Hand-over note: visit to the regional rehabilitation fund

The fund wants a powered prosthetic knee with shin and foot, for people who have lost a leg above the knee. On passive knees they climb stairs one step at a time and push themselves out of chairs with their arms. The fund buys by open tender, 100 legs a year. Its own workshops fit and service them with hexagon keys, so every part must be orderable singly.

**Use**
- Wearers up to 115 kg: 1,130 N on the ball of the foot, 120 mm ahead of the shin tube.
- The joint must carry 115 N·m, power on or off: coming downstairs at 60° of bend, or kneeling back at full bend.
- Help in rising: 63 N·m for a second, near 75° of bend.
- Bend 0 to 120°. Swing at 300°/s.
- Standing must cost no power. If power fails, the wearer is let down, not dropped.
- Four hours of walking per charge.
- Outdoors, rain included, −10 to 40 °C.
- Three million strides between overhauls. Structure to ISO 10328.

**Fit**
- Thigh sockets end in a standard male pyramid. The workshops stock 30 mm shin tube and carbon feet with male pyramids.
- First fitting: left leg, size 43 shoe, knee axis 490 mm above the floor.
- The knee unit, over its connecting ends, at most 320 mm tall, so that shorter wearers can have it.
- Calf at most 130 mm wide and 145 mm deep, to go under trousers.
- At most 4.3 kg with the shoe.

**Money and maker**
- The tender ceiling leaves us a works cost of €7,000 per leg.
- We are a small precision machining shop. Tooling that serves only this product may cost €5,000 in all. Pockets are cut with a 6 mm cutter, and one fitter builds each leg by hand.

## Design

**What the knee has to carry**

Three cases set the structure. At toe-off the floor pushes with 1,130 N, 120 mm ahead of the tube. On a stair the knee carries 115 N·m at 60°. In kneeling the same 115 N·m forces it past full bend.

Standing must cost no power, so I put the knee axis 28 mm behind the plumb line through both connecting ends. Body weight then holds the knee straight with 1,130 N × 28 mm = 32 N·m against a rubber bumper. With the axis on the plumb line this moment is zero, and the drive would have to work in standing.

**One drive, at the knee**

A driven ankle would help on slopes. But a second motor, screw, nut and pulleys of the size used here weigh 0.49 kg before any frame. With the 3.87 kg of this leg that makes 4.36 kg, over the limit, and it would double the dearest bought parts. The foot is therefore a stock carbon one.

**A ratio that changes with the bend**

A gearbox on the knee axis has one ratio. To get 63 N·m from a 0.41 N·m motor at 85 % efficiency it needs 180, also near straight, where heel strike comes. Reflected rotor inertia grows with the square of the ratio.

I use a ball screw that pushes a sliding cage, and a rod from the cage to an 18 mm crank on the knee head. The lever is 7.6 mm straight, 18 mm at 60° and 19.1 mm at 77°. With a 2 mm lead and 16:48 pulleys, the ratio runs from 71 to 180. Near straight, the rotor's inertia counts (71/180)² = 16 % of what the gearbox would show.

- Force at the nut: 0.41 N·m × 3 × 2π / 2 mm × 0.85 = 3.3 kN.
- Help at 77°: 3.3 kN × 19.1 mm = 63 N·m.
- Speed there: 22.2 V gives about 10,200 rpm, so 10,200 × 6 / 180 = 340°/s.

Before friction in the slides, the motor needs 20 A for that second; it bears 5 A without end.

**Motor beside the screw**

In line with the screw, the motor and its encoder add 73 mm and save about 20 mm of belt room. The unit would grow from 290 to about 343 mm, over the 320 allowed. So the motor stands behind the screw, 42.8 mm away, and a 9 mm toothed belt joins them underneath. The actuator leans 8°, which brings its foot from the knee axis forward to the plumb line.

**Springs between screw and leg**

The nut's carriage pushes the cage through four die springs, together 1,256 N/mm. They soften shocks, and the difference between knee and motor angle shows the torque without a force sensor. They give 1.9 mm each way; at 2.4 kN the carriage lands on the spring guides, and above that the angles no longer show the torque. Fitted 2 mm short of their 25 mm, the springs keep only 0.1 mm of preload at full travel, so their free lengths must be measured first; at most they are compressed by 3.9 mm, or 16 %.

**The load path on a stair**

115 N·m over 18 mm puts 6.4 kN on the screw. The nut is rated 14 kN static and the thrust bearing 8.5 kN. Below the bearing a 4 mm steel retainer takes this push and hangs on four M3 screws: 1.6 kN / 5 mm² = 320 MPa each.

The rod leans there, so the crosshead also gets 2.5 kN sideways, which its ends pass to slide strips on the frames. Both loads together make about 260 MPa in its 9 × 16 mm beam. That is the yield point of ordinary 6082 aluminium, so the crosshead is 7075-T6, as are the frames. The rod's shank is only 6 × 8 mm, because it passes the knee shaft closely; it is 42CrMo4 steel.

The 8 mm knee shaft runs in two dry flanged bushes. Even 8 kN, rod force and body weight together, gives 4 kN / (8 × 9.5 mm) = 53 MPa on each. It bends the shaft with 4 kN × 5 mm / 50 mm³ = 400 MPa, so the shaft must be hardened, which isn't specified yet.

**Stops that spare the linkage**

At toe-off the moment about the knee is 1,130 N × 148 mm = 167 N·m. The bumper sits 31.5 mm ahead of the axis and takes 5.3 kN on 48 × 24 mm, between 4 and 5 MPa. It is NBR, which stays elastic at −10 °C. Its bar lies on ledges in the side frames.

At 120° the head's heel lands on a second bar, held by four 4 mm dowels: 115 N·m / 19 mm = 6 kN, or 1.5 kN per dowel. Two rubber rings under the crosshead cushion the last 2.5°.

**When the power goes**

Whenever the motor bridge is off, three transistors short the windings, and the motor brakes the knee. I estimate 18 N·m·s/rad at 15° and 58 at 60°. Under 115 N·m at 60° the knee then yields at 2 rad/s. If the belt breaks, though, nothing brakes the knee and the wearer falls. So the screw needs a mechanical brake that closes when the belt breaks and slips before it locks the knee; its torque must be set to each wearer's weight and is to be worked out, and it adds height, mass and cost.

**Making a hundred a year**

Frames, plates and head are milled from 7075, with pocket corners of 3.2 mm or more for the 6 mm cutter. Push rods, spring rods and knee shaft are turned from stainless 420.

A mould for the calf shell alone would use up the €5,000 for tooling. The covers are therefore sintered PA12, mostly 2 mm thick, and painted. That also lets them carry bosses, nut pockets and snap hooks at no extra cost.

Pyramids, tube clamps, socket adapter, screw, springs and bearings are bought. The pyramids take four M6 on a 36 mm square.

**Battery, boards and cables**

The 22.2 V, 1.3 Ah pack lies ahead of the cage, with the main board below it. The driver board stands behind. A magnet on the end of the knee shaft faces a sensor on the left frame, so no wire crosses the joint. The battery leads pass round the right frame, the motor's sensor leads and the control leads between the boards round the left. Ties hold them in grooves in the frames.

**Building and opening it**

The fitter builds the screw's foot on the base plate, then adds cage, upper base, motor and belt. Slots let the belt be tensioned. Rod and head follow, then the side frames close over both stops and the knee shaft goes through. After lower base, battery and boards, the shin tube is clamped in, with strain gauges on it that measure the wearer's load. The calf shell slides up from below; shin cover, rear cover and collar close it. For alignment, the rear cover comes off and the shin cover slides down, which bares the set screws.

**Check against the brief**

- 115 kg at toe-off: met by calculation in knee and tube; the stop bar sees 2.65 kN × 16 mm / 450 mm³ = 94 MPa in bending and the tube 136 N·m / 1,155 mm³ = 118 MPa, where 7075-T6 yields near 500. ISO 10328: to be tested. The bought adapters are rated 125 kg or more; the foot's rating is to be confirmed.
- 115 N·m: met by calculation for the structure once the shaft is hardened, with a factor near two in the crosshead but only about 1.2 on the thrust bearing once the belt's sideways pull is counted; the retainer's bending and the rod's bushes, at 144 MPa, are to be tested. The drive itself holds only about 74 N·m at 60°; beyond that the knee yields against the motor's braking, which is to be tested. So it doesn't hold 115 N·m still there, power on or off. Is yielding enough for the fund? If not, the brake must also close while the belt is whole, and hold the rest.
- 63 N·m in rising: missed by whatever friction in the slides takes, since the calculation gives 63 at 77° with nothing to spare. The motor must get more than 20 A for that second; how much, and whether motor and bridge bear it, is to be tested. Near 15° the drive holds only 41 N·m, where a 115 kg wearer asks about 57. It assists; it doesn't replace a sound knee. Holding the 57 takes 18 A × 57 / 41 = 25 A, which the higher current must cover too.
- 0 to 120°: met. 300°/s: 340 without load; to be tested under load.
- Standing without power: met for the motor; the electronics still draw about 0.8 W while switched on. Does the fund accept that?
- Power failure: to be tested. The knee yields and never locks, faster near straight, and a broken belt leaves it free.
- Four hours: 29 Wh / 6 W = 4.8 h on estimated draw; to be tested, above all at −10 °C.
- Rain, −10 to 40 °C: to be tested. The collar is open, so the knee isn't waterproof; a ledge over the driver board helps, but the boards must also be sealed.
- Three million strides: missed by the springs. For the screw I estimate 10 million at 30 N·m in stance and 3.8 million at 42, and the supplier must confirm its ratings. The springs reach full travel at 2.4 kN × 10.1 mm = 24 N·m near 15°, and bear that only about a million times, so they need changing sooner. With six circuits in the nut, and 4.3 kN dynamic, the screw would last 5 million at 30 N·m but only 5 × (30 / 42)³ = 1.8 million at 42; three million there take 4.3 kN × ∛(3 / 1.8) = 5.1 kN. The nut therefore has eight circuits, which give 4.3 kN × (8 / 6)^0.86 = 5.5 kN and 1.8 × (5.5 / 4.3)³ = 3.8 million. They make it 48 mm long, as the springs leave no room for a wider one; the loads in stance are to be measured. The springs' travel and preload must shrink to what their maker rates for three million full strokes; the carriage then lands below 2.4 kN, and the angles show less of the torque. At 42 N·m the crosshead sees about 150 MPa each stride, and more at its fork's sharp inner corners: these must be rounded and its fatigue worked out, as must the wear of dry bushes and bumper.
- Pyramids, 30 mm tube, 490 mm: met. Left leg, size 43: the size is met, but the model turns the toes 8° inward; they must be turned outward at the tube clamp.
- Height 290 mm of 320, calf 114 × 130 mm of 130 × 145: met.
- Mass: 3.87 kg estimated; to be weighed.
- Service with hexagon keys, parts orderable singly: met for fitting and alignment; the cage's nuts and the screw's bearing nut need spanners. May the workshops use spanners for an overhaul?
- €7,000: not costed. The single drive, stock foot and adapters serve it. €5,000 of tooling: not costed; the printed covers need no moulds.

**The knee still hangs on one belt**

The model that follows lacks the brake, the hardened shaft, the higher current, the shorter spring travel, the rounded fork and the sealed boards. Nobody may walk on the leg before the first two are in and the brake is tested; the others hold up delivery to the fund. Together they have 30 mm of height and 0.43 kg to spare.

design.py (build123d, millimetres) builds the pieces and their assembly, and ends with product, the parts list, where each made piece names the folder of its shop programs. Its other words: bodies: what moves as one, the first standing still; joins: how the copies of a body hold; joints: a tree, each at 0 in the pose drawn; lifted: off the floor for this move; stops: copies that meet at the end of a range; loops: pins that close a linkage; couples: gears, screws, belts and cables; springs: their two ends; order: each copy with the way it comes from, and how far; show: about six seconds of the product at work; stands: false if it is held, hung or bolted down; mounted: what a wall, door or bench holds; bends: pressed aside as the other moves; carries: the load of its use; yearly: how many are made in a year; spec: the ratings, loads, sizes and flows of such a product; drives: what moves each axis; tools: tool points with their payload; unit: two parts of one bought reducer or screw; harnesses: wires and cables with their ends, holds and runs, cut to length. Part 1 of 3:

FILE: design.py
"""Powered prosthetic knee with shin and foot.

A motor turns a ball screw through a toothed belt. The nut's carriage pushes a sliding cage through four
series springs, and the cage turns the knee head through a connecting rod.
"""

import math
from functools import cache

from build123d import *


# ---- Skeleton. Both pyramids and the shin tube stand on the plumb line x = y = 0.
KNEE_Y, KNEE_Z = 28, 490
FLEXION, WALKING, CLIMBING = 120, 60, 95
WEARER, BALL_OF_FOOT = 1130, 120  # newtons of 115 kg, and how far ahead of the tube they act at toe-off
LEAN = 8  # of the actuator, from the knee axis down to the plumb line
CRANK, CRANK_ANGLE, ROD_LENGTH = 18, 30, 33
SLIDE_OFFSET = 6  # screw axis behind the knee axis
BOTTOM_SEAT_Z = 265  # face that takes the bottom pyramid
FOOT_TURN = -8  # set at the tube clamp

# ---- Covers. Rows: height, half width, front, rear, place of the widest line, fullness in front and behind.
LEG = [
    (160, 28, -35, 37, 1, 1.9, 2.2),
    (190, 28, -33, 37, 1, 1.8, 2.2),
    (220, 31, -34, 43, 5, 1.9, 2.2),
    (250, 38, -36, 55, 7, 2.0, 2.2),
    (278, 43, -37, 67, 11, 2.0, 2.2),
    (322, 52, -41, 78, 17, 1.9, 2.3),
    (357, 56, -44, 80, 19, 1.8, 2.3),
    (392, 57, -47, 74, 20, 1.8, 2.4),
    (427, 54, -48, 68, 20, 1.8, 2.6),
    (460, 49, -45, 67, 21, 1.9, 2.7),
    (478, 46, -40, 66, 22, 2.0, 2.8),
    (493, 44, -33, 66, 22, 2.2, 2.8),
    (504, 37, -26, 60, 19, 2.4, 2.6),
    (514, 29, -17, 44, 12, 2.8, 2.4),
]
RIDGE, RIDGE_ANGLE = 1.6, 30  # the crest down the front of the shin: its height, and where it runs out
WALL = 2
COLLAR_WALL = 3
COLLAR_PROUD = 0.4
GAP = 0.3  # between printed pieces
SEAM_Z, SEAM_GAP = 278, 0.6
COLLAR_V = [(-27, 476), (-20, 451), (-11, 434), (0, 426), (11, 434), (20, 451), (27, 476)]  # x, z
COLLAR_SIDE = [(-50, 455), (-31, 474), (-17, 484), (5, 491), (35, 493), (80, 492)]  # y, z
FACET = [(-49, 430), (-26, 516)]  # flat front of the collar: y, z
OPENING_HALF, OPENING_FRONT, OPENING_R = 27.2, -27, 8
SCOOP_Z, SCOOP_R = 473, 25  # round lower edge of the opening
TONGUE_W, TONGUE_Z, TONGUE_H, TONGUE_GAP = 16, 421, 16, 1.6  # collar's tongue behind the tip of the V
HOOK_X, HOOK_Y, HOOK_Z, HOOK_W, HOOK_T, BARB = 38.5, 9, 483, 10, 2, 0.8  # the hooks let go when the shell's cheeks are spread
HATCH_HALF, HATCH_Z, HATCH_R = 37, 292, 6  # rear cover
NOTCH_Z, NOTCH_R = 459, 18  # the socket adapter lies here at full flexion
ROOF_Z = -28  # along the actuator: the ledge that sheds rain from the driver board through the notch
COVER_SCREW_Z = [-52, -162, -180]  # along the actuator; the lower two hold the calf shell too, and the lowest the shin cover
BOSS_D, BOSS_BORE, BOSS_FLOOR, TAB_T = 9.5, 6.4, 2, 4
STEADY_Y, STEADY_Z, STEADY_W = -7.5, 489, 5  # pads that steady the collar beside the side frames
HEM = [(-40, 181), (-28, 174), (-12, 166), (4, 164), (22, 169), (42, 180)]  # lower edge of the shin cover: y, z
LAP_W, LAP_H, LAP_Y, LAP_X = 14, 6, 8, 25  # tongues that centre the shin cover in the calf shell: in front, at the sides and behind
HANGER_ROOT_Z = -232  # along the actuator: where the two arms that carry the shin cover begin
BUTTON_X, BUTTON_Y, BUTTON_Z = 45.5, 37, 452
BUTTON_D, BUTTON_THREAD, BUTTON_DEPTH, BUTTON_PANEL, BEZEL_H = 18, 16, 8, 3, 1.5
PANEL_NUT, PANEL_NUT_T, LEAD_WINDOW_D, LEAD_WINDOW_DEPTH = 18, 2.5, 12, 3.5  # the nuts lie captive in the shell; a window in each side frame takes the leads

# ---- Shoe, sock and foot, with rows as for the covers.
FOOT = [
    (6, 47, -220, 69, -120, 2.4, 2.6),
    (28, 48, -218, 72, -116, 2.4, 2.6),
    (41, 46, -198, 72, -98, 2.3, 2.6),
    (52, 44, -148, 71, -58, 2.2, 2.5),
    (66, 41, -110, 68, -26, 2.1, 2.4),
    (86, 39, -74, 61, -8, 2.1, 2.3),
    (106, 37, -51, 51, 0, 2.1, 2.2),
    (126, 34, -40, 42, 1, 2.1, 2.2),
    (150, 28, -32, 37, 2, 2.1, 2.2),
    (176, 25, -30, 34, 2, 2.0, 2.2),
]
INSOLE = [(-230, 17), (-170, 11), (-115, 10), (-60, 18), (0, 26), (80, 28)]  # y, z
TREAD = [(-230, 9), (-180, 2), (-150, 0), (-105, 0), (-50, 12), (-8, 17), (-8, 0), (80, 0)]
TOPLINE = [(-70, 112), (-42, 102), (-20, 84), (8, 77), (40, 83), (80, 92)]
QUARTER = [(-118, 70), (-98, 52), (-60, 42), (-35, 0)]  # front edge of the laced quarters
LACE_Z, LACE_W, LACE_T = [70, 77, 84, 91, 98], 34, 2.4
TOE_CAP_Y = -158
LEATHER, WELT, SOCK_T, SOCK_Z = 2, 3, 1, 161
FOOT_SHELL_Z = 83
KEEL_W, KEEL_T = 48, 8
KEEL = [(28, 69), (-28, 69), (-60, 52), (-100, 27), (-135, 19), (-190, 21)]  # underside: y, z
HEEL_SPRING = [(-104, 25), (-60, 29), (0, 36), (48, 35)]

# ---- Standard prosthetic pyramid on a four-hole flange (M6 on a 36 square), its receivers and the 30 tube.
FLANGE, FLANGE_T, FLANGE_CORNER_D, FLANGE_PITCH, FLANGE_TAP = 52, 5, 67, 36, 13
DOME_R, DOME_D, NECK_Z = 22, 37, 13
PYRAMID_H, PYRAMID_W, FLANK = 23, 17, 14
PYRAMID_TOP_D, PYRAMID_NECK_D, NECK_R = 21, 14, 1.5  # over the rounded corners; radius at the root
DOME_HOLLOW = (30, 16, 6)  # under the dome: across its mouth and its roof, and its depth
RECEIVER_D, RECEIVER_BORE, RECEIVER_RIM, RECEIVER_FLOOR = 43, 24, 8, 24.5
GRUB_D, GRUB_L, LONG_GRUB_L, GRUB_Z = 8, 14, 16, 18.3
RING_D, RING_Z, RING_H, RING_THREAD, RING_GRIP = 50, 22, 10, 36, 7  # clamp ring of the socket adapter
RING_LUG, ADAPTER_H = 35, 58
TUBE_D, TUBE_WALL, TUBE_L = 30, 2, 132
CLAMP_D, CLAMP_SEAT, CLAMP_H, CLAMP_LUG = 36, 28, 55, 22
CLAMP_LUG_W, SLIT = 14, 1.5

# ---- Knee head, about the knee axis. All but its platform lies inside the collar
HEAD_TOP, BARREL_R, BARREL_W, RECESS_R = 19, 14, 49.8, 18
HEEL_Y, HEEL_Z = -1.5, 25  # the ledge behind the pyramid, whose back lands on the flexion stop
NOSE_R, CHIN_R, THROAT_R = 9, 4, 6.5
LUG_R, LUG_W, FORK_GAP = 8, 30, 8.4
RELIEF_W, RELIEF_Z = 27, -10.5  # room for the crosshead's clevis
HEAD_POCKET_D, HEAD_POCKET_DEPTH = 38, 9
SHAFT_D, SHAFT_END, SHAFT_SHOULDER, DIMPLE_X, DIMPLE_DEPTH = 8, 33.5, -34.8, 20, 1.6
SHAFT_HEAD_D, SHAFT_HEAD_H, SHAFT_KEY, SHAFT_KEY_DEPTH, CHIP_ROOM, UNDERCUT_D, UNDERCUT_W = 11, 3, 4, 2.5, 1, 6.9, 1
MAGNET_D, MAGNET_T, MAGNET_SEAT_D, MAGNET_SUNK = 6, 2.5, 6.1, 0.5  # the magnet stands clear of the steel round it
KNEE_BUSH_OD, KNEE_BUSH_L, KNEE_BUSH_FLANGE = 10, 9.5, (15, 1)  # ISO 3547 flanged bush in an H7 seat
PIN_D, EYE_R, EYE_BORE, ROD_W, ROD_SHANK, ROD_FILLET = 6, 6.5, 8, 8, 6, 5.5
CROSSHEAD_T, CROSSHEAD_W, CLEVIS_W, CLEVIS_H = 9, 16, 20, 16
SLIPPER_X, SLIPPER_W, SLIPPER_H = 30.5, 4, 12  # the crosshead's ends pass the rod's side thrust to the front rails when it pushes, and to the rear ones when it pulls
STRIP_T, STRIP_L, REAR_STRIP_L, STRIP_Z = 1.9, 43, 33, -21

# ---- Actuator. Its z runs up the ball screw from the height of the knee axis, and its y to the rear. Under the covers
ROD_X, GUIDE_Y = 20, 20
PUSH_D, PUSH_L, PUSH_SUNK, STUD_D, STUD_L, LONG_STUD_L, PUSH_TAP = 8, 49, 2, 5, 11, 14, 9
PUSH_FLATS, SPRING_ROD_FLATS, FLATS_L = 7, 6, 5  # for spanners
SPRING_ROD_D, ROD_PASS_D, STUD_HOLE, STUD_CHAMFER, THREAD_L, LONG_THREAD_L = 7.5, 8, 5.2, 0.6, 9, 10
# Each spring is 25 long when free, so the preload of 2 outlasts the travel, and the two together stay under the 16 % that it bears a million times.
# The four give 1256 N/mm; at 2.4 kN the carriage lands on the spring guides.
SPRING_OD, SPRING_ID, SPRING_L, SPRING_WIRE, SPRING_COILS, SPRING_TRAVEL = 20, 10, 23, 3.2, 4.5, 1.9
SEAT_D, SPRING_GUIDE_D, SPRING_GUIDE_BORE, SPRING_GUIDE_T = 18, 9.7, 7.6, 1
PLATE_CORNERS = [(29.5, 3.5), (6, 26.5)]  # one quarter of the sliding plates
UPPER_PLATE_T, UPPER_BOSS_H, CARRIAGE_T, LOWER_PLATE_T, LOWER_BOSS_H = 6, 3, 12, 4, 5
GUIDE_D, GUIDE_L, BUSH_OD, BUSH_L, BUSH_BOSS_D = 5, 124, 9, 8, 12.5
SLEEVE_OD, SLEEVE_L, SLEEVE_BOSS_D = 12, 12, 17
SCREW_D, LEAD, SCREW_THREAD_L, SCREW_COLLAR_D, SCREW_COLLAR_L = 10, 2, 97, 11.5, 7
SCREW_END_D, SCREW_NECK_L, SCREW_TOP_L, JOURNAL_L, SCREW_PASS_D, NUT_PASS_D = 5, 4.7, 8, 22, 12.5, 20
SCREW_NECK_D, SCREW_SHOULDER_L = 8, 2  # at both ends of the thread; the upper one backs the top bearing's inner ring
NUT_D, NUT_L, NUT_PILOT_L, NUT_FLANGE_D, NUT_FLANGE_W, NUT_FLANGE_T, NUT_HOLES = 18, 25, 23, 32, 19, 5, (12.5, 21.6)  # the nut reaches through the carriage, to hold eight circuits
UPPER_BASE_Z, UPPER_BASE_T, UPPER_WALL_H, UPPER_BASE_H, UPPER_BASE_L = -79, 7, 11, 12, 52
TOP_BEARING, FLOAT = (6, 13, 5), 0.6  # 686, free to float
CAP_W, CAP_L, CAP_HOLES, CAP_BORE, SHEET_T, SHEET_R = 21, 50, (12, 24), 11, 2, 3
BASE_Z, BASE_T, BASE_FRONT = -197, 6, -32
BLOCK_W, BLOCK_L, BLOCK_T, BLOCK_CORNER, BLOCK_PITCH, BLOCK_LIP_D = 28, 50, 11, 10, 22, 18
THRUST_BEARING = (6, 24, 15)  # ZKLN0624, two rows at 60 degrees; its outer ring centres the bearing block on the base plate
BEARING_NUT, BEARING_NUT_PITCH = (6, 10, 3), 0.75  # ISO 4035, fine thread; it preloads the bearing
SHIM = (17, 24, 0.2)  # DIN 988; its thickness is chosen so that the retainer nips the outer ring
RETAINER_T, SPACER_L = 4, 2.5  # the retainer takes the screw's thrust while the knee bears weight
SKIRT_H, LOWER_BASE_H, LOWER_BASE_FOOT = 5, 29, (25, -29, 8)  # foot: half width, front, corner
TRAY_HALF, TRAY_FRONT, TRAY_DEPTH, TRAY_R, WELL_R, BELT_ROOM, SCALLOP_D = 22, -22, 8, 5.5, 18, 1.2, 11
MOTOR_D, MOTOR_L, MOTOR_TAIL_D, MOTOR_TAIL_L = 30, 64, 22, 9
MOTOR_PILOT_D, MOTOR_PCD, MOTOR_SHAFT_D, MOTOR_SHAFT_L, MOTOR_TAP = 14, 22, 5, 20, 5
ROTOR_D, ROTOR_L = 16, 46
MOTOR_PLATE_T, MOTOR_PLATE_W, MOTOR_PLATE_Y, MOTOR_SLOT, MOTOR_SHIFT = 4, 42, (15, 26), (16.5, 19.5), 1.5
BELT_PITCH, BELT_TEETH, BELT_W, MOTOR_TEETH, SCREW_TEETH = 2, 76, 9, 16, 48
BELT_BACK, BELT_LAND, GROOVE_DEPTH, GROOVE_W = 0.376, 0.254, 0.75, 1.3  # GT2
PULLEY_Z, PULLEY_L, PULLEY_FLANGE, HUB_D, HUB_L = -216, 12, 1, 13, 5
FLAT_DEPTH, BOND = 0.5, 0.02  # each pulley is bonded on with retaining compound, and has two set screws, one of them on the flat

# ---- Side frames, stop bar and electrics
FRAME_IN, FRAME_OUT, CHEEK_IN, WEB_T = 24, 34, 26, 3
FRAME_FRONT, FRAME_REAR, RAIL_W, CHEEK_R, CHEEK_Z = -19, 24, 9, 11.5, -46
CHANNEL_TOP, CHANNEL_NECK, CHANNEL_SHOULDER_Z, HAUNCH = -17.5, (10, -56), -60, (21, -12)  # the haunch carries the flexion stop
WINDOW_Z, WINDOW_L, WINDOW_W = [-69, -103, -137, -171], 28, 18
TIE_GROOVE_W, TIE_GROOVE_DEPTH = 6, 1  # the cable ties lie flush with the web, clear of the springs
SHOULDER_OF_FRAME, SIDE_SCREW_Z, SIDE_TAP, FOOT_TAP, BAR_TAP = -36, -73.5, 7.5, 11, 13
BAR_Y, BAR_W, BAR_TOP, BAR_T, DOWEL_D, DOWEL_L, DOWEL_HOLE_L, DOWEL_PITCH = -33, 20, -2.5, 11, 4, 12, 7, 13
LEDGE_W, LEDGE_T = 4, 9  # each end of the stop bar lies on a ledge in its side frame
SHELF = 10  # the stop bar reaches this far ahead of the side frames
BACKSTOP_Y, BACKSTOP_TOP, BACKSTOP_H, BACKSTOP_HOLE, BACKSTOP_WEB, BACKSTOP_GAP = (10, 23.5), -11, 21, (14.5, -22), 4.5, 31.5
DOWEL_PRESS, DOWEL_PILOT_D = 0.01, 3.8  # the dowels are captive between the two frames
BUMPER_Y, BUMPER_W, BUMPER_L, BUMPER_T, BULGE, BUFFER_T = -37.5, 48, 24, 4, 1, 3
BOARD_Y, BOARD_W, BOARD_T, BOARD_EDGE, BOARD_HOLE = 29, 66, 1.6, 4, 3.2
DRIVER_Z, DRIVER_L, MAIN_Z, MAIN_L = -88, 60, -141, 54
ENCODER_W, ENCODER_TOP, ENCODER_L, ENCODER_T, ENCODER_HOLE, ENCODER_GAP = 22, 5, 31, 1, (7, -12), 4
BATTERY_W, BATTERY_T, BATTERY_L, BATTERY_R, BATTERY_Z, BATTERY_PLAY = 45, 27, 76, 4, -62, 0.5
CRADLE_Y, CRADLE_T, PAD_T, CRADLE_SCREW_Z = -27.5, 1.6, 1, [-66, -92]
CASE_WALL, CASE_CROWN, CASE_FLANK, CASE_EAR_T, LEAD_SLOT = 2.5, -63.5, -53.5, 3, (22, 8)  # the crowned front takes a knock through the flanks into the frames
LAMP_D, LAMP_Z, BUTTRESS_W, BUTTRESS_TOP = 5, -17.3, 38, -7  # the buttress backs the collar's lip on the stop bar, and carries the lamp
CELL_LEAD_Y, TAPE_Z = -48, -80
GAUGE_Z, GAUGE_L, GAUGE_T = 186, 16, 0.8
BATTERY_VOLTS = 22.2
CONTROL_NETS = "VAUX GND PWM_A PWM_B PWM_C ENABLE RUN GND CURRENT_A CURRENT_B CURRENT_C BRIDGE_TEMP"
SENSOR_NETS = "+5V GND HALL_A HALL_B HALL_C QUAD_A QUAD_B MOTOR_TEMP"
ENCODER_NETS = "+3V3 GND SDA SCL"
GAUGE_NETS = "+3V3 GND AXIAL_P AXIAL_N BENDING_P BENDING_N"

# ---- Shop sizes.
CORNER_R = 3.2  # inside corners, for a 6 cutter
LEAD_IN = 0.3
PLAY, SLIP, SNUG, PRESS = 0.03, 0.01, 0.005, 0.02  # running and sliding fits, a ball bearing's k5 seat, press fits
PITCH = {3: 0.5, 4: 0.7, 5: 0.8, 6: 1, 8: 1.25}
CLEAR = {3: 3.4, 4: 4.5, 5: 5.5, 6: 6.6}
KEY = {3: 2.5, 4: 3, 5: 4, 6: 4, 8: 4}
PIN_LEAD = {4: 0.63, 6: 1.2}
CSK_D, CSK_RISE = 13.44, 1.3  # ISO 10642 M6

# ---- Worked out.
SIDES = (1, -1)
LOW = (Align.CENTER, Align.CENTER, Align.MIN)
HIGH = (Align.CENTER, Align.CENTER, Align.MAX)
FAR = 600


def sin(degrees):
    return math.sin(math.radians(degrees))


def cos(degrees):
    return math.cos(math.radians(degrees))


def tan(degrees):
    return math.tan(math.radians(degrees))


def grid(across, along):
    return [(i * across / 2, j * along / 2) for i, j in ((1, 1), (-1, 1), (-1, -1), (1, -1))]


def slider_height(flexion):
    angle = CRANK_ANGLE + flexion
    return CRANK * cos(angle) - math.sqrt(ROD_LENGTH**2 - (CRANK * sin(angle) - SLIDE_OFFSET) ** 2)


def pitch_radius(teeth):
    return teeth * BELT_PITCH / (2 * math.pi)


def belt_centres():
    free = (BELT_TEETH - (MOTOR_TEETH + SCREW_TEETH) / 2) * BELT_PITCH
    return (free + math.sqrt(free**2 - 8 * (pitch_radius(SCREW_TEETH) - pitch_radius(MOTOR_TEETH)) ** 2)) / 4


MOTOR_Y = belt_centres()
SLIDER_Z = slider_height(0)
STROKE = SLIDER_Z - slider_height(FLEXION)
ROD_ANGLE = math.degrees(math.asin((CRANK * sin(CRANK_ANGLE) - SLIDE_OFFSET) / ROD_LENGTH))
CRANK_PIN = (CRANK * sin(CRANK_ANGLE + LEAN), CRANK * cos(CRANK_ANGLE + LEAN))
CROSSHEAD_Z = SLIDER_Z - CLEVIS_H
UPPER_PLATE_Z = CROSSHEAD_Z - PUSH_L + PUSH_SUNK - UPPER_PLATE_T
SPRING_ROOM = SPRING_L + SPRING_GUIDE_T
CARRIAGE_Z = UPPER_PLATE_Z - UPPER_BOSS_H - SPRING_ROOM - CARRIAGE_T
LOWER_PLATE_Z = CARRIAGE_Z - SPRING_ROOM - LOWER_PLATE_T
SPRING_ROD_L = 2 * SPRING_ROOM + CARRIAGE_T
UNDER_BASE_Z = BASE_Z - BASE_T
SHOULDER_Z = UNDER_BASE_Z + THRUST_BEARING[2]
BLOCK_SEAT_Z = SHOULDER_Z + SHIM[2] - BASE_Z
TOP_BEARING_Z = SHOULDER_Z + SCREW_COLLAR_L + SCREW_NECK_L + SCREW_THREAD_L + SCREW_SHOULDER_L
SPRING_Z = [CARRIAGE_Z + CARRIAGE_T, LOWER_PLATE_Z + LOWER_PLATE_T + SPRING_GUIDE_T]
DOME_Z = FLANGE_T - math.sqrt(DOME_R**2 - (DOME_D / 2) ** 2)
NECK_W = PYRAMID_W - 2 * (PYRAMID_H - NECK_Z) * tan(FLANK)
FOOT_SEAT_Z = BOTTOM_SEAT_Z - 2 * CLAMP_SEAT - TUBE_L
RAIL_X = (FRAME_IN + FRAME_OUT) / 2
RAIL_Y = [FRAME_FRONT + RAIL_W / 2, FRAME_REAR - RAIL_W / 2]
WEB_Y = (FRAME_FRONT + FRAME_REAR) / 2
STRIP_X = (CHEEK_IN + FRAME_OUT - WEB_T) / 2
BRIDGE_Z = [(a + b) / 2 for a, b in zip(WINDOW_Z, WINDOW_Z[1:])]
CASE_HALF = BATTERY_W / 2 + BATTERY_PLAY + CASE_WALL
CASE_L = BATTERY_L + 2 * (BATTERY_PLAY + CASE_WALL)
CASE_EARS = [(side * RAIL_X, z - BATTERY_Z) for side in SIDES for z in CRADLE_SCREW_Z]
HORN_Y = BAR_Y - BAR_W / 2
BAR_HALF, LEDGE_Z = CHEEK_IN + LEDGE_W, BAR_TOP - BAR_T
BUTTRESS_Y = HORN_Y - SHELF - GAP
MOTOR_TOP_Z = UNDER_BASE_Z + MOTOR_L
BAR_HOLE_Z = BAR_TOP - BAR_T / 2 - 1
FRAME_SCREWS = [(BAR_Y, BAR_HOLE_Z), BACKSTOP_HOLE, *[(y, SIDE_SCREW_Z) for y in RAIL_Y]]
DOWELS = [(BACKSTOP_HOLE[0], BACKSTOP_HOLE[1] + side * DOWEL_PITCH / 2) for side in SIDES]
RODS = [(side * ROD_X, 0) for side in SIDES]
GUIDES = [(0, side * GUIDE_Y) for side in SIDES]
FEET = [(side * RAIL_X, y) for side in SIDES for y in RAIL_Y]
MOTOR_SLOTS = [(side * MOTOR_SLOT[0], MOTOR_SLOT[1]) for side in SIDES]
MOTOR_HOLES = grid(MOTOR_PCD * cos(45), MOTOR_PCD * cos(45))
FLANGE_HOLES = grid(FLANGE_PITCH, FLANGE_PITCH)
BLOCK_HOLES = grid(BLOCK_PITCH, BLOCK_PITCH)
DRIVER_HOLES = grid(2 * RAIL_X, DRIVER_L - 2 * BOARD_EDGE)
MAIN_HOLES = grid(2 * RAIL_X, MAIN_L - 2 * BOARD_EDGE)
ENCODER_HOLES = [(side * ENCODER_HOLE[0], ENCODER_HOLE[1]) for side in SIDES]
REAR_TAPS = COVER_SCREW_Z + [DRIVER_Z + z for x, z in DRIVER_HOLES if x > 0]
FRONT_TAPS = CRADLE_SCREW_Z + [MAIN_Z + z for x, z in MAIN_HOLES if x > 0]

KNEE = Pos(0, KNEE_Y, KNEE_Z)
DRIVE = KNEE * Rot(-LEAN, 0, 0) * Pos(0, SLIDE_OFFSET, 0)
DOWN, REARWARD, FORWARD = Rot(0, 180, 0), Rot(-90, 0, 0), Rot(90, 0, 0)
OUTWARD = {side: Rot(0, 90 * side, 0) for side in SIDES}
SIDE_HOLES = [Pos(side * FRAME_IN, y, SIDE_SCREW_Z - UPPER_BASE_Z) * OUTWARD[side] for side in SIDES for y in RAIL_Y]
BAR_ENDS = [Pos(side * BAR_HALF, 0, BAR_HOLE_Z - BAR_TOP) * OUTWARD[side] for side in SIDES]
BACKSTOP_ENDS = [Pos(side * CHEEK_IN, *BACKSTOP_HOLE) * OUTWARD[side] for side in SIDES]
DOWEL_SEATS = [Pos(side * CHEEK_IN, y, z) * OUTWARD[side] for side in SIDES for y, z in DOWELS]
TOP_SEAT = Pos(0, 0, KNEE_Z + HEAD_TOP)
SOCKET_SEAT = TOP_SEAT * Pos(0, 0, ADAPTER_H) * DOWN
BOTTOM_SEAT = Pos(0, 0, BOTTOM_SEAT_Z) * DOWN
SHOE = Rot(0, 0, FOOT_TURN)
FOOT_SEAT = SHOE * Pos(0, 0, FOOT_SEAT_Z)
SEAT_IN_BASE = (DRIVE * Pos(0, 0, UNDER_BASE_Z)).inverse() * BOTTOM_SEAT
GRUB_TIPS = [Rot(0, 0, turn) * Pos(PYRAMID_W / 2 - (PYRAMID_H - GRUB_Z) * tan(FLANK), 0, GRUB_Z) * Rot(0, 90 + FLANK, 0) for turn in range(0, 360, 90)]
CLAMP_SCREW = Pos(CLAMP_LUG_W / 2, CLAMP_LUG, CLAMP_H - RING_H / 2) * OUTWARD[1]
RING_SCREW = Pos(-RING_LUG, -CLAMP_LUG_W / 2, RING_Z + RING_H / 2) * FORWARD
BUTTONS = {side: Pos(side * BUTTON_X, BUTTON_Y, BUTTON_Z) * OUTWARD[side] for side in SIDES}
LEAD_WINDOW = tuple((DRIVE.inverse() * BUTTONS[1]).position)[1:]
MAIN_BOARD = DRIVE * Pos(0, -BOARD_Y, MAIN_Z) * FORWARD
DRIVER_BOARD = DRIVE * Pos(0, BOARD_Y, DRIVER_Z) * Rot(0, 0, 180) * FORWARD
ENCODER_BOARD = DRIVE * Pos(FRAME_OUT + ENCODER_GAP + ENCODER_T, -SLIDE_OFFSET, 0) * Rot(0, 0, -90) * FORWARD


# ======== Sculpted bodies


def row_at(rows, z, wall=0):
    """The row at height z, on curves that pass through the given rows without overshoot, moved in by wall."""
    rates = [[(v - u) / (b[0] - a[0]) for u, v in zip(a, b)] for a, b in zip(rows, rows[1:])]
    slopes = [rates[0], *([2 * p * q / (p + q) if p * q > 0 else 0 for p, q in zip(a, b)] for a, b in zip(rates, rates[1:])), rates[-1]]
    k = max(i for i in range(len(rates)) if i == 0 or rows[i][0] <= z)
    step = rows[k + 1][0] - rows[k][0]
    t = (z - rows[k][0]) / step
    ends = list(zip(rows[k], rows[k + 1], slopes[k], slopes[k + 1]))
    row = [a + (b - a) * t * t * (3 - 2 * t) + step * t * (1 - t) * ((1 - t) * p - t * q) for a, b, p, q in ends]
    for column, inward in ((1, -1), (2, 1), (3, -1)):
        a, b, p, q = ends[column]
        slope = 6 * t * (1 - t) * (b - a) / step + (1 - t) * (1 - 3 * t) * p + t * (3 * t - 2) * q
        row[column] += inward * wall * math.hypot(1, slope)
    return row


def section_at(rows, z, wall=0, ridge=0):
    """A level section: two half superellipses that meet at the widest line, with a ridge in front."""
    _, half, front, rear, widest, full_front, full_rear = row_at(rows, z, wall)
    angles, points = sorted([*range(0, 360, 15), *(174, 186) * bool(ridge)]), []
    for angle in angles:
        depth, power = (rear - widest, full_rear) if cos(angle) > 0 else (widest - front, full_front)
        reach = (abs(sin(angle)) ** power + abs(cos(angle)) ** power) ** (-1 / power)
        crest = ridge * max(0, 1 - abs(angle - 180) / RIDGE_ANGLE) ** 3
        points.append((-half * reach * sin(angle), widest + depth * reach * cos(angle) - crest, z))
    return Face(Wire([Edge.make_spline([Vector(p) for p in points], periodic=True, parameters=[angle / 15 for angle in (*angles, 360)])]))


def lofted(rows, wall, ridge=0):
    """The body through the rows; its sections lie closer toward both ends."""
    low, high = rows[0][0] - wall / 4, rows[-1][0] + wall / 4  # a room runs out past both ends
    with BuildPart() as body:
        loft([section_at(rows, low + (high - low) * (1 - cos(angle)) / 2, wall, ridge) for angle in range(0, 181, 6)])
    return body.part


@cache
def leg(wall=0):
    return lofted(LEG, wall, RIDGE)


@cache
def foot(wall=0):
    return lofted(FOOT, wall)


def above(curve, lift=0, limit=FAR):
    """All that lies above a curve in the side view."""
    points = [(y, z + lift) for y, z in curve]
    with BuildPart() as zone:
        with BuildSketch(Plane.YZ):
            with BuildLine():
                Spline(*points)
                Polyline(points[-1], (points[-1][0], limit), (points[0][0], limit), points[0])
            make_face()
        extrude(amount=FAR / 4, both=True)
    return zone.part


def below(curve, lift=0):
    return above(curve, lift, -FAR)


def layer(low, high):
    with BuildPart() as zone:
        with Locations((0, 0, low)):
            Box(FAR, FAR, high - low, align=LOW)
    return zone.part


@cache
def collar_zone(lift=0, v_lift=0):
    """What the collar takes of the leg: its top and the V in front."""
    points = [(x, z + v_lift) for x, z in COLLAR_V]
    with BuildPart() as zone:
        with BuildSketch(Plane.XZ):
            with BuildLine():
                Spline(*points)
                Polyline(points[-1], (points[-1][0], KNEE_Z + HEAD_TOP), (points[0][0], KNEE_Z + HEAD_TOP), points[0])
            make_face()
        extrude(amount=FAR / 10)
        add(above(COLLAR_SIDE, lift))
    return zone.part


def rear_window(half, low, radius):
    """A window in the back of the leg, open at the top."""
    with BuildPart() as zone:
        with BuildSketch(Plane.XZ.offset(-KNEE_Y)):
            with Locations((0, low)):
                RectangleRounded(2 * half, FAR, radius, align=(Align.CENTER, Align.MIN))
        extrude(amount=-FAR / 4)
    return zone.part


def facet_zone(wall=0):
    """All that lies ahead of the collar's flat front."""
    (y0, z0), (y1, z1) = FACET
    with BuildPart() as zone:
        with BuildSketch(Plane.YZ):
            Polygon((y0 + wall, z0), (y1 + wall, z1), (y0 - 10, z1), (y0 - 10, z0), align=None)
        extrude(amount=FAR / 4, both=True)
    return zone.part


# ======== Covers


def make_calf_shell():
    tab_z = COVER_SCREW_Z[1:]
    with BuildPart() as room:
        add(leg(WALL))
        with Locations(*[place * Pos(0, 0, -BUTTON_PANEL - PANEL_NUT_T + 0.5) for place in BUTTONS.values()]):  # flat pads for button and socket
            Cylinder(BUTTON_D / 2 + 3, 15, align=LOW, mode=Mode.SUBTRACT)
    with BuildPart() as ribs:
        for side in SIDES:
            with Locations(DRIVE * Pos(side * (FRAME_IN + 20), FRAME_REAR + TAB_T / 2, sum(tab_z) / 2)):
                Box(40, TAB_T, tab_z[0] - tab_z[1] + BOSS_D)
            with Locations((side * (HOOK_X + 10), HOOK_Y, HOOK_Z)):  # ledge for the collar's hook
                Box(20, HOOK_W + 2, 3, align=LOW)
        with Locations(*[DRIVE * Pos(side * RAIL_X, FRAME_REAR, z) * REARWARD for side in SIDES for z in tab_z]):
            Cylinder(CLEAR[3] / 2 + 0.1, 3 * TAB_T, mode=Mode.SUBTRACT)
        add(leg(WALL / 2), mode=Mode.INTERSECT)
    with BuildPart() as shell:
        add(leg())
        add(room.part, mode=Mode.SUBTRACT)
        add(layer(0, SEAM_Z), mode=Mode.SUBTRACT)
        add(collar_zone(), mode=Mode.SUBTRACT)
        add(rear_window(HATCH_HALF, HATCH_Z, HATCH_R), mode=Mode.SUBTRACT)
        add(ribs.part)
        with Locations(*BUTTONS.values()):
            Cylinder((BUTTON_THREAD + GAP) / 2, BUTTON_DEPTH, align=HIGH, mode=Mode.SUBTRACT)
            Cylinder(BUTTON_D / 2 + GAP, 10, align=LOW, mode=Mode.SUBTRACT)
        for place in BUTTONS.values():  # pockets for the nuts
            with BuildSketch(Plane(place).offset(-BUTTON_PANEL)):
                RegularPolygon((PANEL_NUT + GAP) / 2, 6, major_radius=False, rotation=30)
            extrude(amount=-PANEL_NUT_T, mode=Mode.SUBTRACT)
    return shell.part


def cover_screw_seats():
    """Where the heads of the rear cover's screws bear."""
    return [DRIVE * Pos(side * RAIL_X, FRAME_REAR + tabs * TAB_T + BOSS_FLOOR, z) * REARWARD for z, tabs in zip(COVER_SCREW_Z, (1, 1, 2)) for side in SIDES]


def make_rear_cover():
    seats = cover_screw_seats()
    with BuildPart() as bosses:
        for k, seat in enumerate(seats):  # the top pair stands on the side frames, the others on the shell's tabs and the shin cover's arms
            with Locations(seat * Pos(0, 0, -BOSS_FLOOR - TAB_T * (k < 2))):
                Cylinder(BOSS_D / 2, 50, align=LOW)
        with Locations(DRIVE * Pos(0, FRAME_REAR + GAP, ROOF_Z)):  # roof over the driver board
            Box(2 * (HATCH_HALF - 1), 30, WALL, align=(Align.CENTER, Align.MIN, Align.MAX))
        add(leg(WALL / 2), mode=Mode.INTERSECT)
    with BuildPart() as cover:
        add(leg())
        add(leg(WALL), mode=Mode.SUBTRACT)
        add(rear_window(HATCH_HALF - GAP, HATCH_Z + GAP, HATCH_R), mode=Mode.INTERSECT)
        add(above(COLLAR_SIDE, -GAP), mode=Mode.SUBTRACT)
        add(bosses.part)
        add(rear_window(OPENING_HALF, NOTCH_Z, NOTCH_R), mode=Mode.SUBTRACT)
        with Locations(*seats):
            Cylinder(CLEAR[3] / 2 + 0.1, 12, mode=Mode.SUBTRACT)
            Cylinder(BOSS_BORE / 2, 50, align=LOW, mode=Mode.SUBTRACT)
    return cover.part


def make_collar():
    with BuildPart() as room:
        add(leg(COLLAR_WALL - COLLAR_PROUD))
        add(facet_zone(COLLAR_WALL + 1), mode=Mode.SUBTRACT)
        add(layer(LEG[-1][0] - COLLAR_WALL, FAR), mode=Mode.SUBTRACT)
        with Locations(DRIVE * Pos(0, HORN_Y - GAP, BATTERY_Z + CASE_L / 2 + GAP)):  # for kneeling, the lip is solid back to the side frames and the buttress
            Box(FAR, FAR, FAR, align=(Align.CENTER, Align.MAX, Align.MIN), mode=Mode.SUBTRACT)
    with BuildPart() as catches:  # a tongue behind the V, and a snap hook and a pad at each side
        tongue_y = row_at(LEG, TONGUE_Z, WALL)[2] + TONGUE_GAP
        tip_z = min(z for _, z in COLLAR_V)
        with Locations((0, tongue_y + 1, TONGUE_Z)):
            Box(TONGUE_W, 2, TONGUE_H, align=LOW)
        with Locations((0, tongue_y - TONGUE_GAP / 2, tip_z + 4)):
            Box(TONGUE_W / 2, 2 * TONGUE_GAP, TONGUE_Z + TONGUE_H - tip_z - 5, align=LOW)
        with BuildSketch(Plane.XZ.offset(-HOOK_Y)) as hook:
            face, under = HOOK_X - GAP, HOOK_Z - GAP
            barb = [(face - 0.5, under - 4.5), (HOOK_X + BARB, under - 1), (HOOK_X + BARB, under), (face, under)]
            Polygon((face - HOOK_T, under - 4.5), *barb, (face, under + 20), (face - HOOK_T, under + 20), align=None)
            mirror(hook.sketch_local, Plane.YZ)
        extrude(amount=HOOK_W / 2, both=True)
        with Locations(*[(side * (FRAME_OUT + GAP + STEADY_W / 2), STEADY_Y, STEADY_Z) for side in SIDES]):
            Box(STEADY_W, STEADY_W + 1, 22, align=LOW)
        add(leg(WALL / 2), mode=Mode.INTERSECT)
    with BuildPart() as collar:
        add(leg(-COLLAR_PROUD))
        add(facet_zone(), mode=Mode.SUBTRACT)
        with BuildSketch(Plane.XY.offset(BUTTON_Z)):  # the knee head swings through this opening
            with Locations((0, OPENING_FRONT)):
                RectangleRounded(2 * OPENING_HALF, FAR, OPENING_R, align=(Align.CENTER, Align.MIN))
        extrude(amount=FAR, mode=Mode.SUBTRACT)
        with Locations(Pos(0, 0, SCOOP_Z + SCOOP_R) * FORWARD):
            Cylinder(SCOOP_R, FAR, align=LOW, mode=Mode.SUBTRACT)
        add(room.part, mode=Mode.SUBTRACT)
        add(collar_zone(0.05, 0.8), mode=Mode.INTERSECT)  # it sits on its sides, with play in the V
        add(catches.part)
    return collar.part


def make_shin_cover():
    """It hangs from the knee's frame, so the seam stays shut while the tube is tilted inside it."""
    seam = SEAM_Z - SEAM_GAP
    with BuildPart() as zones:  # where the tongues and the two arms stand
        with BuildSketch(Plane.XY.offset(SEAM_Z - LAP_H)):
            Rectangle(LAP_W, FAR, align=(Align.CENTER, Align.MAX))
            with Locations((0, LAP_Y)):
                Rectangle(FAR, LAP_W)
            with Locations(*[(side * LAP_X, BUTTON_Y) for side in SIDES]):
                Rectangle(LAP_W / 2, FAR, align=(Align.CENTER, Align.MIN))
        extrude(amount=2 * LAP_H)
        extrude(section_at(LEG, SEAM_Z, 2 * WALL + GAP, RIDGE), amount=2 * LAP_H, both=True, mode=Mode.SUBTRACT)
        with BuildSketch(Plane(DRIVE * Pos(0, FRAME_REAR + TAB_T, 0) * FORWARD)) as arms:
            inner, outer, top = RAIL_X - BOSS_D / 2, RAIL_X + BOSS_D / 2, COVER_SCREW_Z[-1] + BOSS_D / 2
            Polygon((inner, HANGER_ROOT_Z), (outer + BOSS_D, HANGER_ROOT_Z), (outer, top), (inner, top), align=None)
            with Locations((RAIL_X, COVER_SCREW_Z[-1])):
                Circle(CLEAR[3] / 2 + 0.1, mode=Mode.SUBTRACT)
            mirror(arms.sketch_local, Plane.YZ)
        extrude(amount=-TAB_T)
    with BuildPart() as roots:
        add(zones.part)
        add(layer(seam, FAR), mode=Mode.SUBTRACT)
        add(leg(WALL / 2), mode=Mode.INTERSECT)
    with BuildPart() as tips:  # they pass the calf shell's mouth
        extrude(section_at(LEG, seam, WALL + GAP, RIDGE), amount=FAR, dir=(0, 0, 1))
        add(zones.part, mode=Mode.INTERSECT)
    with BuildPart() as cover:
        add(leg())
        add(leg(WALL), mode=Mode.SUBTRACT)
        add(layer(seam, FAR), mode=Mode.SUBTRACT)
        add(below(HEM), mode=Mode.SUBTRACT)
        add(roots.part)
        add(tips.part)
    return cover.part


# ======== Foot, sock and shoe


def leaf(points, thickness, width, grow=0):
    """A curved plate, from its underside in the side view."""
    under = [(y, z - grow) for y, z in points]
    over = [(y, z + thickness + grow) for y, z in points]
    with BuildPart() as plate:
        with BuildSketch(Plane.YZ):
            with BuildLine():
                FilletPolyline(*under, radius=40)
                FilletPolyline(*over, radius=40)
                Line(under[0], over[0])
                Line(under[-1], over[-1])
            make_face()
        extrude(amount=width / 2 + grow, both=True)
    return plate.part


def make_foot_keel():
    with BuildPart() as keel:
        add(leaf(KEEL, KEEL_T, KEEL_W))
        add(leaf(HEEL_SPRING, KEEL_T, KEEL_W))
    return keel.part


def make_foot_pyramid():
    with BuildPart() as pyramid:
        add(pyramid_body())
        Cylinder(RECEIVER_D / 2, PYRAMID_H, align=LOW, mode=Mode.INTERSECT)
    return pyramid.part


def make_foot_shell():
    with BuildPart() as shell:
        add(foot(LEATHER + SOCK_T))
        add(below(INSOLE, SOCK_T), mode=Mode.SUBTRACT)
        add(layer(FOOT_SHELL_Z, FAR), mode=Mode.SUBTRACT)
        add(make_foot_keel(), mode=Mode.SUBTRACT)
        with BuildSketch(Plane.YZ):  # hollow between the two springs, and open at the ankle
            heel, ankle = HEEL_SPRING[-1][0], KEEL[1][0]
            Polygon(*[(y, z + 3) for y, z in HEEL_SPRING], (heel, FOOT_SHELL_Z + 1), (ankle, FOOT_SHELL_Z + 1), *[(y, z + 2) for y, z in KEEL[1:3]], align=None)
        extrude(amount=KEEL_W / 2, both=True, mode=Mode.SUBTRACT)
    return shell.part


def make_ankle_foam():
    with BuildPart() as foam:
        add(foot(LEATHER + SOCK_T))
        add(layer(FOOT_SHELL_Z, SOCK_Z), mode=Mode.INTERSECT)
        Cylinder(TUBE_D / 2, FAR, mode=Mode.SUBTRACT)
        with BuildSketch():  # room for the tube clamp
            Circle(RECEIVER_D / 2 + 1)
            with Locations((0, CLAMP_LUG)):
                Rectangle(CLAMP_LUG_W + 6, 12)
        extrude(amount=FOOT_SEAT_Z + CLAMP_H + 1, mode=Mode.SUBTRACT)
        with Locations(*[Pos(0, 0, FOOT_SEAT_Z) * place for place in (*GRUB_TIPS, CLAMP_SCREW)]):  # ways for the hexagon key
            Cylinder(5, 80, align=LOW, mode=Mode.SUBTRACT)
    return foam.part


def make_sock():
    with BuildPart() as room:
        add(foot(LEATHER + SOCK_T))
        add(below(INSOLE, SOCK_T), mode=Mode.SUBTRACT)
    with BuildPart() as sock:
        add(foot(LEATHER))
        add(below(INSOLE), mode=Mode.SUBTRACT)
        add(room.part, mode=Mode.SUBTRACT)
        add(layer(SOCK_Z, FAR), mode=Mode.SUBTRACT)
    return sock.part


def make_shoe():
    with BuildPart() as room:
        add(foot(LEATHER))
        add(below(INSOLE), mode=Mode.SUBTRACT)
    with BuildPart() as panels:  # quarters and toe cap lie on the vamp
        with BuildSketch(Plane.YZ):
            Polygon(*QUARTER, (FAR, 0), (FAR, SOCK_Z), (QUARTER[0][0], SOCK_Z), align=None)
            with Locations((TOE_CAP_Y, 0)):
                Rectangle(FAR, SOCK_Z, align=(Align.MAX, Align.MIN))
        extrude(amount=FAR / 4, both=True)
        with Locations((0, QUARTER[1][0], 0)):  # the gap under the laces
            Box(6, 110, FAR, mode=Mode.SUBTRACT)
        add(foot(-1), mode=Mode.INTERSECT)
    with BuildPart() as laces:
        with Locations(*[(0, QUARTER[2][0], z) for z in LACE_Z]):
            Box(LACE_W, 120, LACE_T)
        add(foot(-WELT), mode=Mode.INTERSECT)
    with BuildPart() as sole:
        with BuildSketch(Plane.YZ):
            Polygon(*TREAD, (TREAD[-1][0], SOCK_Z), (TREAD[0][0], SOCK_Z), align=None)
        extrude(amount=FAR / 4, both=True)
        add(below(INSOLE), mode=Mode.INTERSECT)
        extrude(section_at(FOOT, FOOT[1][0] - 8, -WELT), amount=FAR / 4, both=True, mode=Mode.INTERSECT)
    with BuildPart() as shoe:
        add(foot())
        add(panels.part)
        add(laces.part)
        add(below(INSOLE, -1), mode=Mode.SUBTRACT)
        add(room.part, mode=Mode.SUBTRACT)
        add(above(TOPLINE), mode=Mode.SUBTRACT)
        add(sole.part)
    return shoe.part


# ======== Knee


def tangent(a, ra, b, rb):
    """The ends of the line that touches two circles, on the right as one looks from a to b."""
    angle = math.atan2(b[1] - a[1], b[0] - a[0]) - math.acos((ra - rb) / math.dist(a, b))
    return [(p[0] + r * math.cos(angle), p[1] + r * math.sin(angle)) for p, r in ((a, ra), (b, rb))]


def rims(builder, diameter, axis=Axis.Z):
    """The round edges of one diameter, grouped along an axis."""
    return builder.edges().filter_by(GeomType.CIRCLE).filter_by(lambda edge: edge.is_closed and abs(2 * edge.radius - diameter) < 0.005).group_by(axis)


def dome_radius(z):
    return math.sqrt(DOME_R**2 - (z - DOME_Z) ** 2)


def pyramid_body():
    with BuildPart() as pyramid:
        with BuildSketch(Plane.XZ) as profile:
            with BuildLine():
                crown = (dome_radius(NECK_Z), NECK_Z)
                Polyline(crown, (PYRAMID_NECK_D / 2, NECK_Z), (PYRAMID_TOP_D / 2, PYRAMID_H), (0, PYRAMID_H), (0, 0), (FLANGE_CORNER_D / 2, 0), (FLANGE_CORNER_D / 2, FLANGE_T), (DOME_D / 2, FLANGE_T))
                RadiusArc((DOME_D / 2, FLANGE_T), crown, -DOME_R)
            make_face()
            fillet(profile.vertices().sort_by_distance((PYRAMID_NECK_D / 2, NECK_Z))[0], NECK_R)
        revolve()
        for plane in (Plane.XZ, Plane.YZ):  # the four flanks
            with BuildSketch(plane) as flanks:
                Polygon((NECK_W / 2, NECK_Z), (PYRAMID_TOP_D, NECK_Z), (PYRAMID_TOP_D, PYRAMID_H), (PYRAMID_W / 2, PYRAMID_H), align=None)
                fillet(flanks.vertices().sort_by_distance((NECK_W / 2, NECK_Z))[0], NECK_R)
                mirror(flanks.sketch_local, Plane.YZ)
            extrude(amount=PYRAMID_TOP_D, both=True, mode=Mode.SUBTRACT)
    return pyramid.part


def make_pyramid():
    mouth, roof, depth = DOME_HOLLOW
    with BuildPart() as pyramid:
        add(pyramid_body())
        Cone(mouth / 2, roof / 2, depth, align=LOW, mode=Mode.SUBTRACT)
        Box(FLANGE, FLANGE, PYRAMID_H, align=LOW, mode=Mode.INTERSECT)
        with Locations(*[(x, y, FLANGE_T + CSK_RISE) for x, y in FLANGE_HOLES]):  # the countersinks just run into the dome
            CounterSinkHole(CLEAR[6] / 2, CSK_D / 2 + CSK_RISE, counter_sink_angle=90)
    return pyramid.part


def heel_back(z):
    """A point of the knee head's back, which lies flat on the flexion stop at full flexion."""
    return (-BACKSTOP_TOP + z * cos(FLEXION - LEAN)) / sin(FLEXION - LEAN), z


def make_knee_head():
    nose, heel = -KNEE_Y - FLANGE / 2, heel_back(HEEL_Z)
    with BuildPart() as head:
        with BuildSketch(Plane.YZ) as side:  # platform, heel and barrel; the underside is square to the actuator
            Polygon((0, 0), heel_back(0), heel, (HEEL_Y, HEEL_Z), (HEEL_Y, HEAD_TOP), (nose, HEAD_TOP), (nose, -nose * tan(LEAN)), align=None)
            Circle(BARREL_R)
            fillet(side.vertices().sort_by_distance(heel_back(HEEL_Z / 2))[0], THROAT_R)
            fillet(side.vertices().sort_by_distance((-BARREL_R, 0))[0], THROAT_R)
            fillet(side.vertices().sort_by_distance((nose, 0))[0], CHIN_R)
        extrude(amount=FLANGE / 2, both=True)
        with BuildSketch():  # rounded nose
            with Locations((0, nose)):
                RectangleRounded(FLANGE, FAR, NOSE_R, align=(Align.CENTER, Align.MIN))
        extrude(amount=2 * HEAD_TOP, both=True, mode=Mode.INTERSECT)
        with BuildSketch(Plane.YZ):  # crank lugs
            Polygon((0, 0), *tangent((0, 0), BARREL_R, CRANK_PIN, LUG_R), *tangent(CRANK_PIN, LUG_R, heel, 0), align=None)
            with Locations(CRANK_PIN):
                Circle(LUG_R)
        extrude(amount=LUG_W / 2, both=True)
        with Locations(*[Pos(side * BARREL_W / 2, 0, 0) * OUTWARD[side] for side in SIDES]):  # thrust faces
            Cylinder(RECESS_R, 5, align=LOW, mode=Mode.SUBTRACT)
        with BuildSketch(Plane.YZ):
            Circle(SHAFT_D / 2)
            with Locations(CRANK_PIN):
                Circle((PIN_D - PRESS) / 2)
        extrude(amount=FLANGE, both=True, mode=Mode.SUBTRACT)
        chamfer([edge for d in (SHAFT_D, PIN_D - PRESS) for end in (0, -1) for edge in rims(head, d, Axis.X)[end]], LEAD_IN)
        Box(FORK_GAP, FLANGE, FAR, align=(Align.CENTER, Align.MIN, Align.CENTER), mode=Mode.SUBTRACT)
        with BuildSketch(Plane.XZ):
            with Locations((0, RELIEF_Z)):
                RectangleRounded(RELIEF_W, BARREL_R, CORNER_R, align=(Align.CENTER, Align.MAX))
        extrude(amount=BARREL_R, both=True, mode=Mode.SUBTRACT)
        with Locations((0, -KNEE_Y, HEAD_TOP)):
            Hole(HEAD_POCKET_D / 2, HEAD_POCKET_DEPTH)
            with Locations(*FLANGE_HOLES):
                Cylinder(6 / 2, FLANGE_TAP, align=HIGH, mode=Mode.SUBTRACT)
        with Locations(Pos(DIMPLE_X, 0, 0) * REARWARD):  # M4 set screw, whose point sits in the shaft's dimple
            Cylinder(4 / 2, 2 * BARREL_R, align=LOW, mode=Mode.SUBTRACT)
    return head.part


def make_knee_shaft():
    head_face = SHAFT_SHOULDER - SHAFT_HEAD_H
    with BuildPart() as shaft:
        with Locations((0, 0, SHAFT_SHOULDER)):
            Cylinder((SHAFT_D - SLIP) / 2, SHAFT_END - SHAFT_SHOULDER, align=LOW)
            Cylinder(SHAFT_HEAD_D / 2, SHAFT_HEAD_H, align=HIGH)
        chamfer(rims(shaft, SHAFT_D - SLIP)[-1] + rims(shaft, SHAFT_HEAD_D)[0], LEAD_IN)
        with BuildSketch(Plane.XZ):  # undercut for the grinding wheel
            with Locations((UNDERCUT_D / 2 + SHAFT_D / 2, SHAFT_SHOULDER + UNDERCUT_W / 2)):
                SlotOverall(SHAFT_D, UNDERCUT_W)
        revolve(mode=Mode.SUBTRACT)
        with BuildSketch(Plane.XY.offset(head_face)):  # a key turns the dimple to the set screw
            RegularPolygon(SHAFT_KEY / 2, 6, major_radius=False)
        extrude(amount=SHAFT_KEY_DEPTH, mode=Mode.SUBTRACT)
        with Locations((0, 0, head_face)):
            Cylinder((SHAFT_KEY + 0.1) / 2, SHAFT_KEY_DEPTH + CHIP_ROOM, align=LOW, mode=Mode.SUBTRACT)
        with Locations((0, 0, SHAFT_END)):  # seat of the encoder's magnet
            Hole(MAGNET_SEAT_D / 2, MAGNET_SUNK)
        with Locations(Pos(0, SHAFT_D / 2 - DIMPLE_DEPTH, DIMPLE_X) * REARWARD):
            Cone(0, SHAFT_D / 2, SHAFT_D / 2, align=LOW, mode=Mode.SUBTRACT)
    return shaft.part


def make_connecting_rod():
    eyes = [(0, 0), (ROD_LENGTH, 0)]
    with BuildPart() as rod:
        with BuildSketch() as outline:
            Rectangle(ROD_LENGTH, ROD_SHANK, align=(Align.MIN, Align.CENTER))
            with Locations(*eyes):
                Circle(EYE_R)
            fillet(outline.vertices().filter_by(lambda v: abs(abs(v.Y) - ROD_SHANK / 2) < 0.01), ROD_FILLET)
            with Locations(*eyes):
                Circle(EYE_BORE / 2, mode=Mode.SUBTRACT)
        extrude(amount=ROD_W / 2, both=True)
        chamfer([edge for end in rims(rod, EYE_BORE) for edge in end], LEAD_IN)
    return rod.part

def make_crosshead():
    pin = (0, CLEVIS_H)
    half = CROSSHEAD_W / 2
    shoulder, flank = tangent((half, SLIPPER_H), 0, pin, EYE_R)
    with BuildPart() as crosshead:
        with BuildSketch():
            Rectangle(2 * SLIPPER_X, CROSSHEAD_W)
            with Locations(*RODS):
                Circle(CLEAR[STUD_D] / 2, mode=Mode.SUBTRACT)
        extrude(amount=CROSSHEAD_T)
        with Locations(*[(side * (SLIPPER_X - SLIPPER_W / 2), 0) for side in SIDES]):
            Box(SLIPPER_W, CROSSHEAD_W, SLIPPER_H, align=LOW)
        with BuildSketch(Plane.YZ):  # clevis
            rear = [(half, CROSSHEAD_T), shoulder, flank]
            Polygon(*rear, *[(-y, z) for y, z in rear[::-1]], align=None)
            with Locations(pin):
                Circle(EYE_R)
                Circle((PIN_D - PRESS) / 2, mode=Mode.SUBTRACT)
        extrude(amount=CLEVIS_W / 2, both=True)
        chamfer(rims(crosshead, PIN_D - PRESS, Axis.X)[-1], LEAD_IN)
        with Locations((0, 0, CROSSHEAD_T)):
            Box(FORK_GAP, 2 * CROSSHEAD_W, 2 * CLEVIS_H, align=LOW, mode=Mode.SUBTRACT)
    return crosshead.part


# ======== Spring cage


def stud_profile(shoulder, way, length):
    """An M5 stud from its shoulder to its chamfered tip, as radius and height."""
    tip = shoulder + way * length
    return [(STUD_D / 2, shoulder), (STUD_D / 2, tip - way * STUD_CHAMFER), (STUD_D / 2 - STUD_CHAMFER, tip), (0, tip)]


def spanner_flats(across, z):
    """What two flats take off a rod, from z up."""
    with BuildPart() as cuts:
        with Locations(*[(side * across, 0, z) for side in SIDES]):
            Box(across, 2 * across, FLATS_L, align=LOW)
    return cuts.part


def make_push_rod():
    radius = (PUSH_D - PLAY) / 2
    with BuildPart() as rod:
        with BuildSketch(Plane.XZ):
            Polygon((0, 0), (radius, 0), (radius, PUSH_L), *stud_profile(PUSH_L, 1, LONG_STUD_L), align=None)
        revolve()
        chamfer([edge for end in rims(rod, 2 * radius) for edge in end], LEAD_IN)
        Cylinder(STUD_D / 2, PUSH_TAP, align=LOW, mode=Mode.SUBTRACT)
        add(spanner_flats(PUSH_FLATS, PUSH_SUNK), mode=Mode.SUBTRACT)
    return rod.part


def make_spring_rod():
    with BuildPart() as rod:
        with BuildSketch(Plane.XZ):
            Polygon(*stud_profile(0, -1, STUD_L)[::-1], (SPRING_ROD_D / 2, 0), (SPRING_ROD_D / 2, SPRING_ROD_L), *stud_profile(SPRING_ROD_L, 1, LONG_STUD_L), align=None)
        revolve()
        add(spanner_flats(SPRING_ROD_FLATS, FLATS_L), mode=Mode.SUBTRACT)
    return rod.part


def make_spring_guide():  # it centres the spring, which holds it down by its flange, and its end stops the carriage
    with BuildPart() as guide:
        Cylinder(SEAT_D / 2, SPRING_GUIDE_T, align=LOW)
        Cylinder(SPRING_GUIDE_D / 2, SPRING_ROOM - SPRING_TRAVEL, align=LOW)
        Hole(SPRING_GUIDE_BORE / 2)
    return guide.part


def sliding_plate(thickness, bosses, centre_d, rod_d):
    """An eight-sided plate with two bush seats. bosses: places, diameter, lower and upper end."""
    quarter = PLATE_CORNERS
    half = quarter + [(-x, y) for x, y in quarter[::-1]]
    with BuildPart() as plate:
        with BuildSketch():
            Polygon(*half, *[(-x, -y) for x, y in half], align=None)
        extrude(amount=thickness)
        for places, diameter, low, high in bosses:
            with Locations(*[(x, y, low) for x, y in places]):
                Cylinder(diameter / 2, high - low, align=LOW)
        Hole(centre_d / 2)
        with Locations(*RODS):
            Hole(rod_d / 2)
        with Locations(*GUIDES):
            Hole(BUSH_OD / 2)
        chamfer(rims(plate, BUSH_OD)[-1], LEAD_IN)
    return plate.part


def make_upper_spring_plate():
    with BuildPart() as plate:
        add(sliding_plate(UPPER_PLATE_T, [(RODS, SEAT_D, -UPPER_BOSS_H, 0), (GUIDES, BUSH_BOSS_D, -UPPER_BOSS_H, 0)], NUT_PASS_D, STUD_HOLE))
        with Locations(*[(x, y, UPPER_PLATE_T) for x, y in RODS]):  # registers for the push rods
            Hole(PUSH_D / 2, PUSH_SUNK)
    return plate.part


def make_lower_spring_plate():
    return sliding_plate(LOWER_PLATE_T, [(GUIDES, BUSH_BOSS_D, 0, LOWER_PLATE_T + LOWER_BOSS_H)], SCREW_PASS_D, STUD_HOLE)


def make_carriage():
    with BuildPart() as carriage:
        add(sliding_plate(CARRIAGE_T, [], NUT_D, ROD_PASS_D))
        chamfer(rims(carriage, NUT_D)[-1], LEAD_IN)  # register for the ball nut
        with Locations(*grid(*NUT_HOLES)):
            Hole(3 / 2)
    return carriage.part


# ======== Frame


def make_upper_base():
    _, bearing_d, bearing_w = TOP_BEARING
    with BuildPart() as base:
        with BuildSketch() as outline:
            Rectangle(2 * FRAME_IN, UPPER_BASE_L)
            chamfer(outline.vertices().group_by(Axis.Y)[0], UPPER_BASE_L / 2 + FRAME_FRONT)
            with Locations(*RODS):
                Circle(SLEEVE_BOSS_D / 2)
            fillet(outline.vertices().filter_by(lambda v: abs(abs(v.X) - FRAME_IN) < 0.01 and abs(v.Y) < SLEEVE_BOSS_D / 2), CORNER_R)
        extrude(amount=UPPER_WALL_H)
        with Locations(*[(x, y, UPPER_WALL_H) for x, y in RODS]):
            Cylinder(SLEEVE_BOSS_D / 2 - 0.5, UPPER_BASE_H - UPPER_WALL_H, align=LOW)
            Hole(SLEEVE_OD / 2)
        with Locations((0, 0, UPPER_BASE_T)):
            Box(CAP_W + 1, FAR, UPPER_BASE_H, align=LOW, mode=Mode.SUBTRACT)
            CounterBoreHole(CAP_BORE / 2, bearing_d / 2, bearing_w + FLOAT)
        with Locations(*GUIDES):
            Hole((GUIDE_D + PLAY) / 2)
        with Locations(*grid(*CAP_HOLES)):
            Hole(3 / 2)
        chamfer(rims(base, SLEEVE_OD)[-1] + rims(base, bearing_d)[-1] + rims(base, GUIDE_D + PLAY)[0], LEAD_IN)
        with Locations(*SIDE_HOLES):
            Hole(4 / 2, SIDE_TAP)
    return base.part


def make_bearing_cap():
    with BuildPart() as cap:
        with BuildSketch():
            RectangleRounded(CAP_W, CAP_L, SHEET_R)
            Circle(CAP_BORE / 2, mode=Mode.SUBTRACT)
            with Locations(*grid(*CAP_HOLES)):
                Circle(CLEAR[3] / 2, mode=Mode.SUBTRACT)
        extrude(amount=SHEET_T)
    return cap.part


def make_bearing_block():
    _, bearing_d, _ = THRUST_BEARING
    with BuildPart() as block:
        with BuildSketch() as outline:
            Rectangle(BLOCK_W, BLOCK_L)
            chamfer(outline.vertices(), BLOCK_CORNER)
        extrude(amount=BLOCK_T)
        with Locations((0, 0, BLOCK_SEAT_Z)):
            Cylinder(bearing_d / 2, FAR, align=HIGH, mode=Mode.SUBTRACT)
        Hole(BLOCK_LIP_D / 2)
        with Locations(*GUIDES):
            Hole((GUIDE_D - PRESS) / 2)
        with Locations(*BLOCK_HOLES):
            Hole(3 / 2)
        chamfer(rims(block, bearing_d)[0] + rims(block, GUIDE_D - PRESS)[-1], LEAD_IN)
    return block.part


def make_bearing_retainer():
    with BuildPart() as retainer:
        with BuildSketch():
            RectangleRounded(BLOCK_W, BLOCK_W, SHEET_R)
            Circle(BLOCK_LIP_D / 2, mode=Mode.SUBTRACT)
            with Locations(*BLOCK_HOLES):
                Circle(CLEAR[3] / 2, mode=Mode.SUBTRACT)
        extrude(amount=RETAINER_T)
    return retainer.part
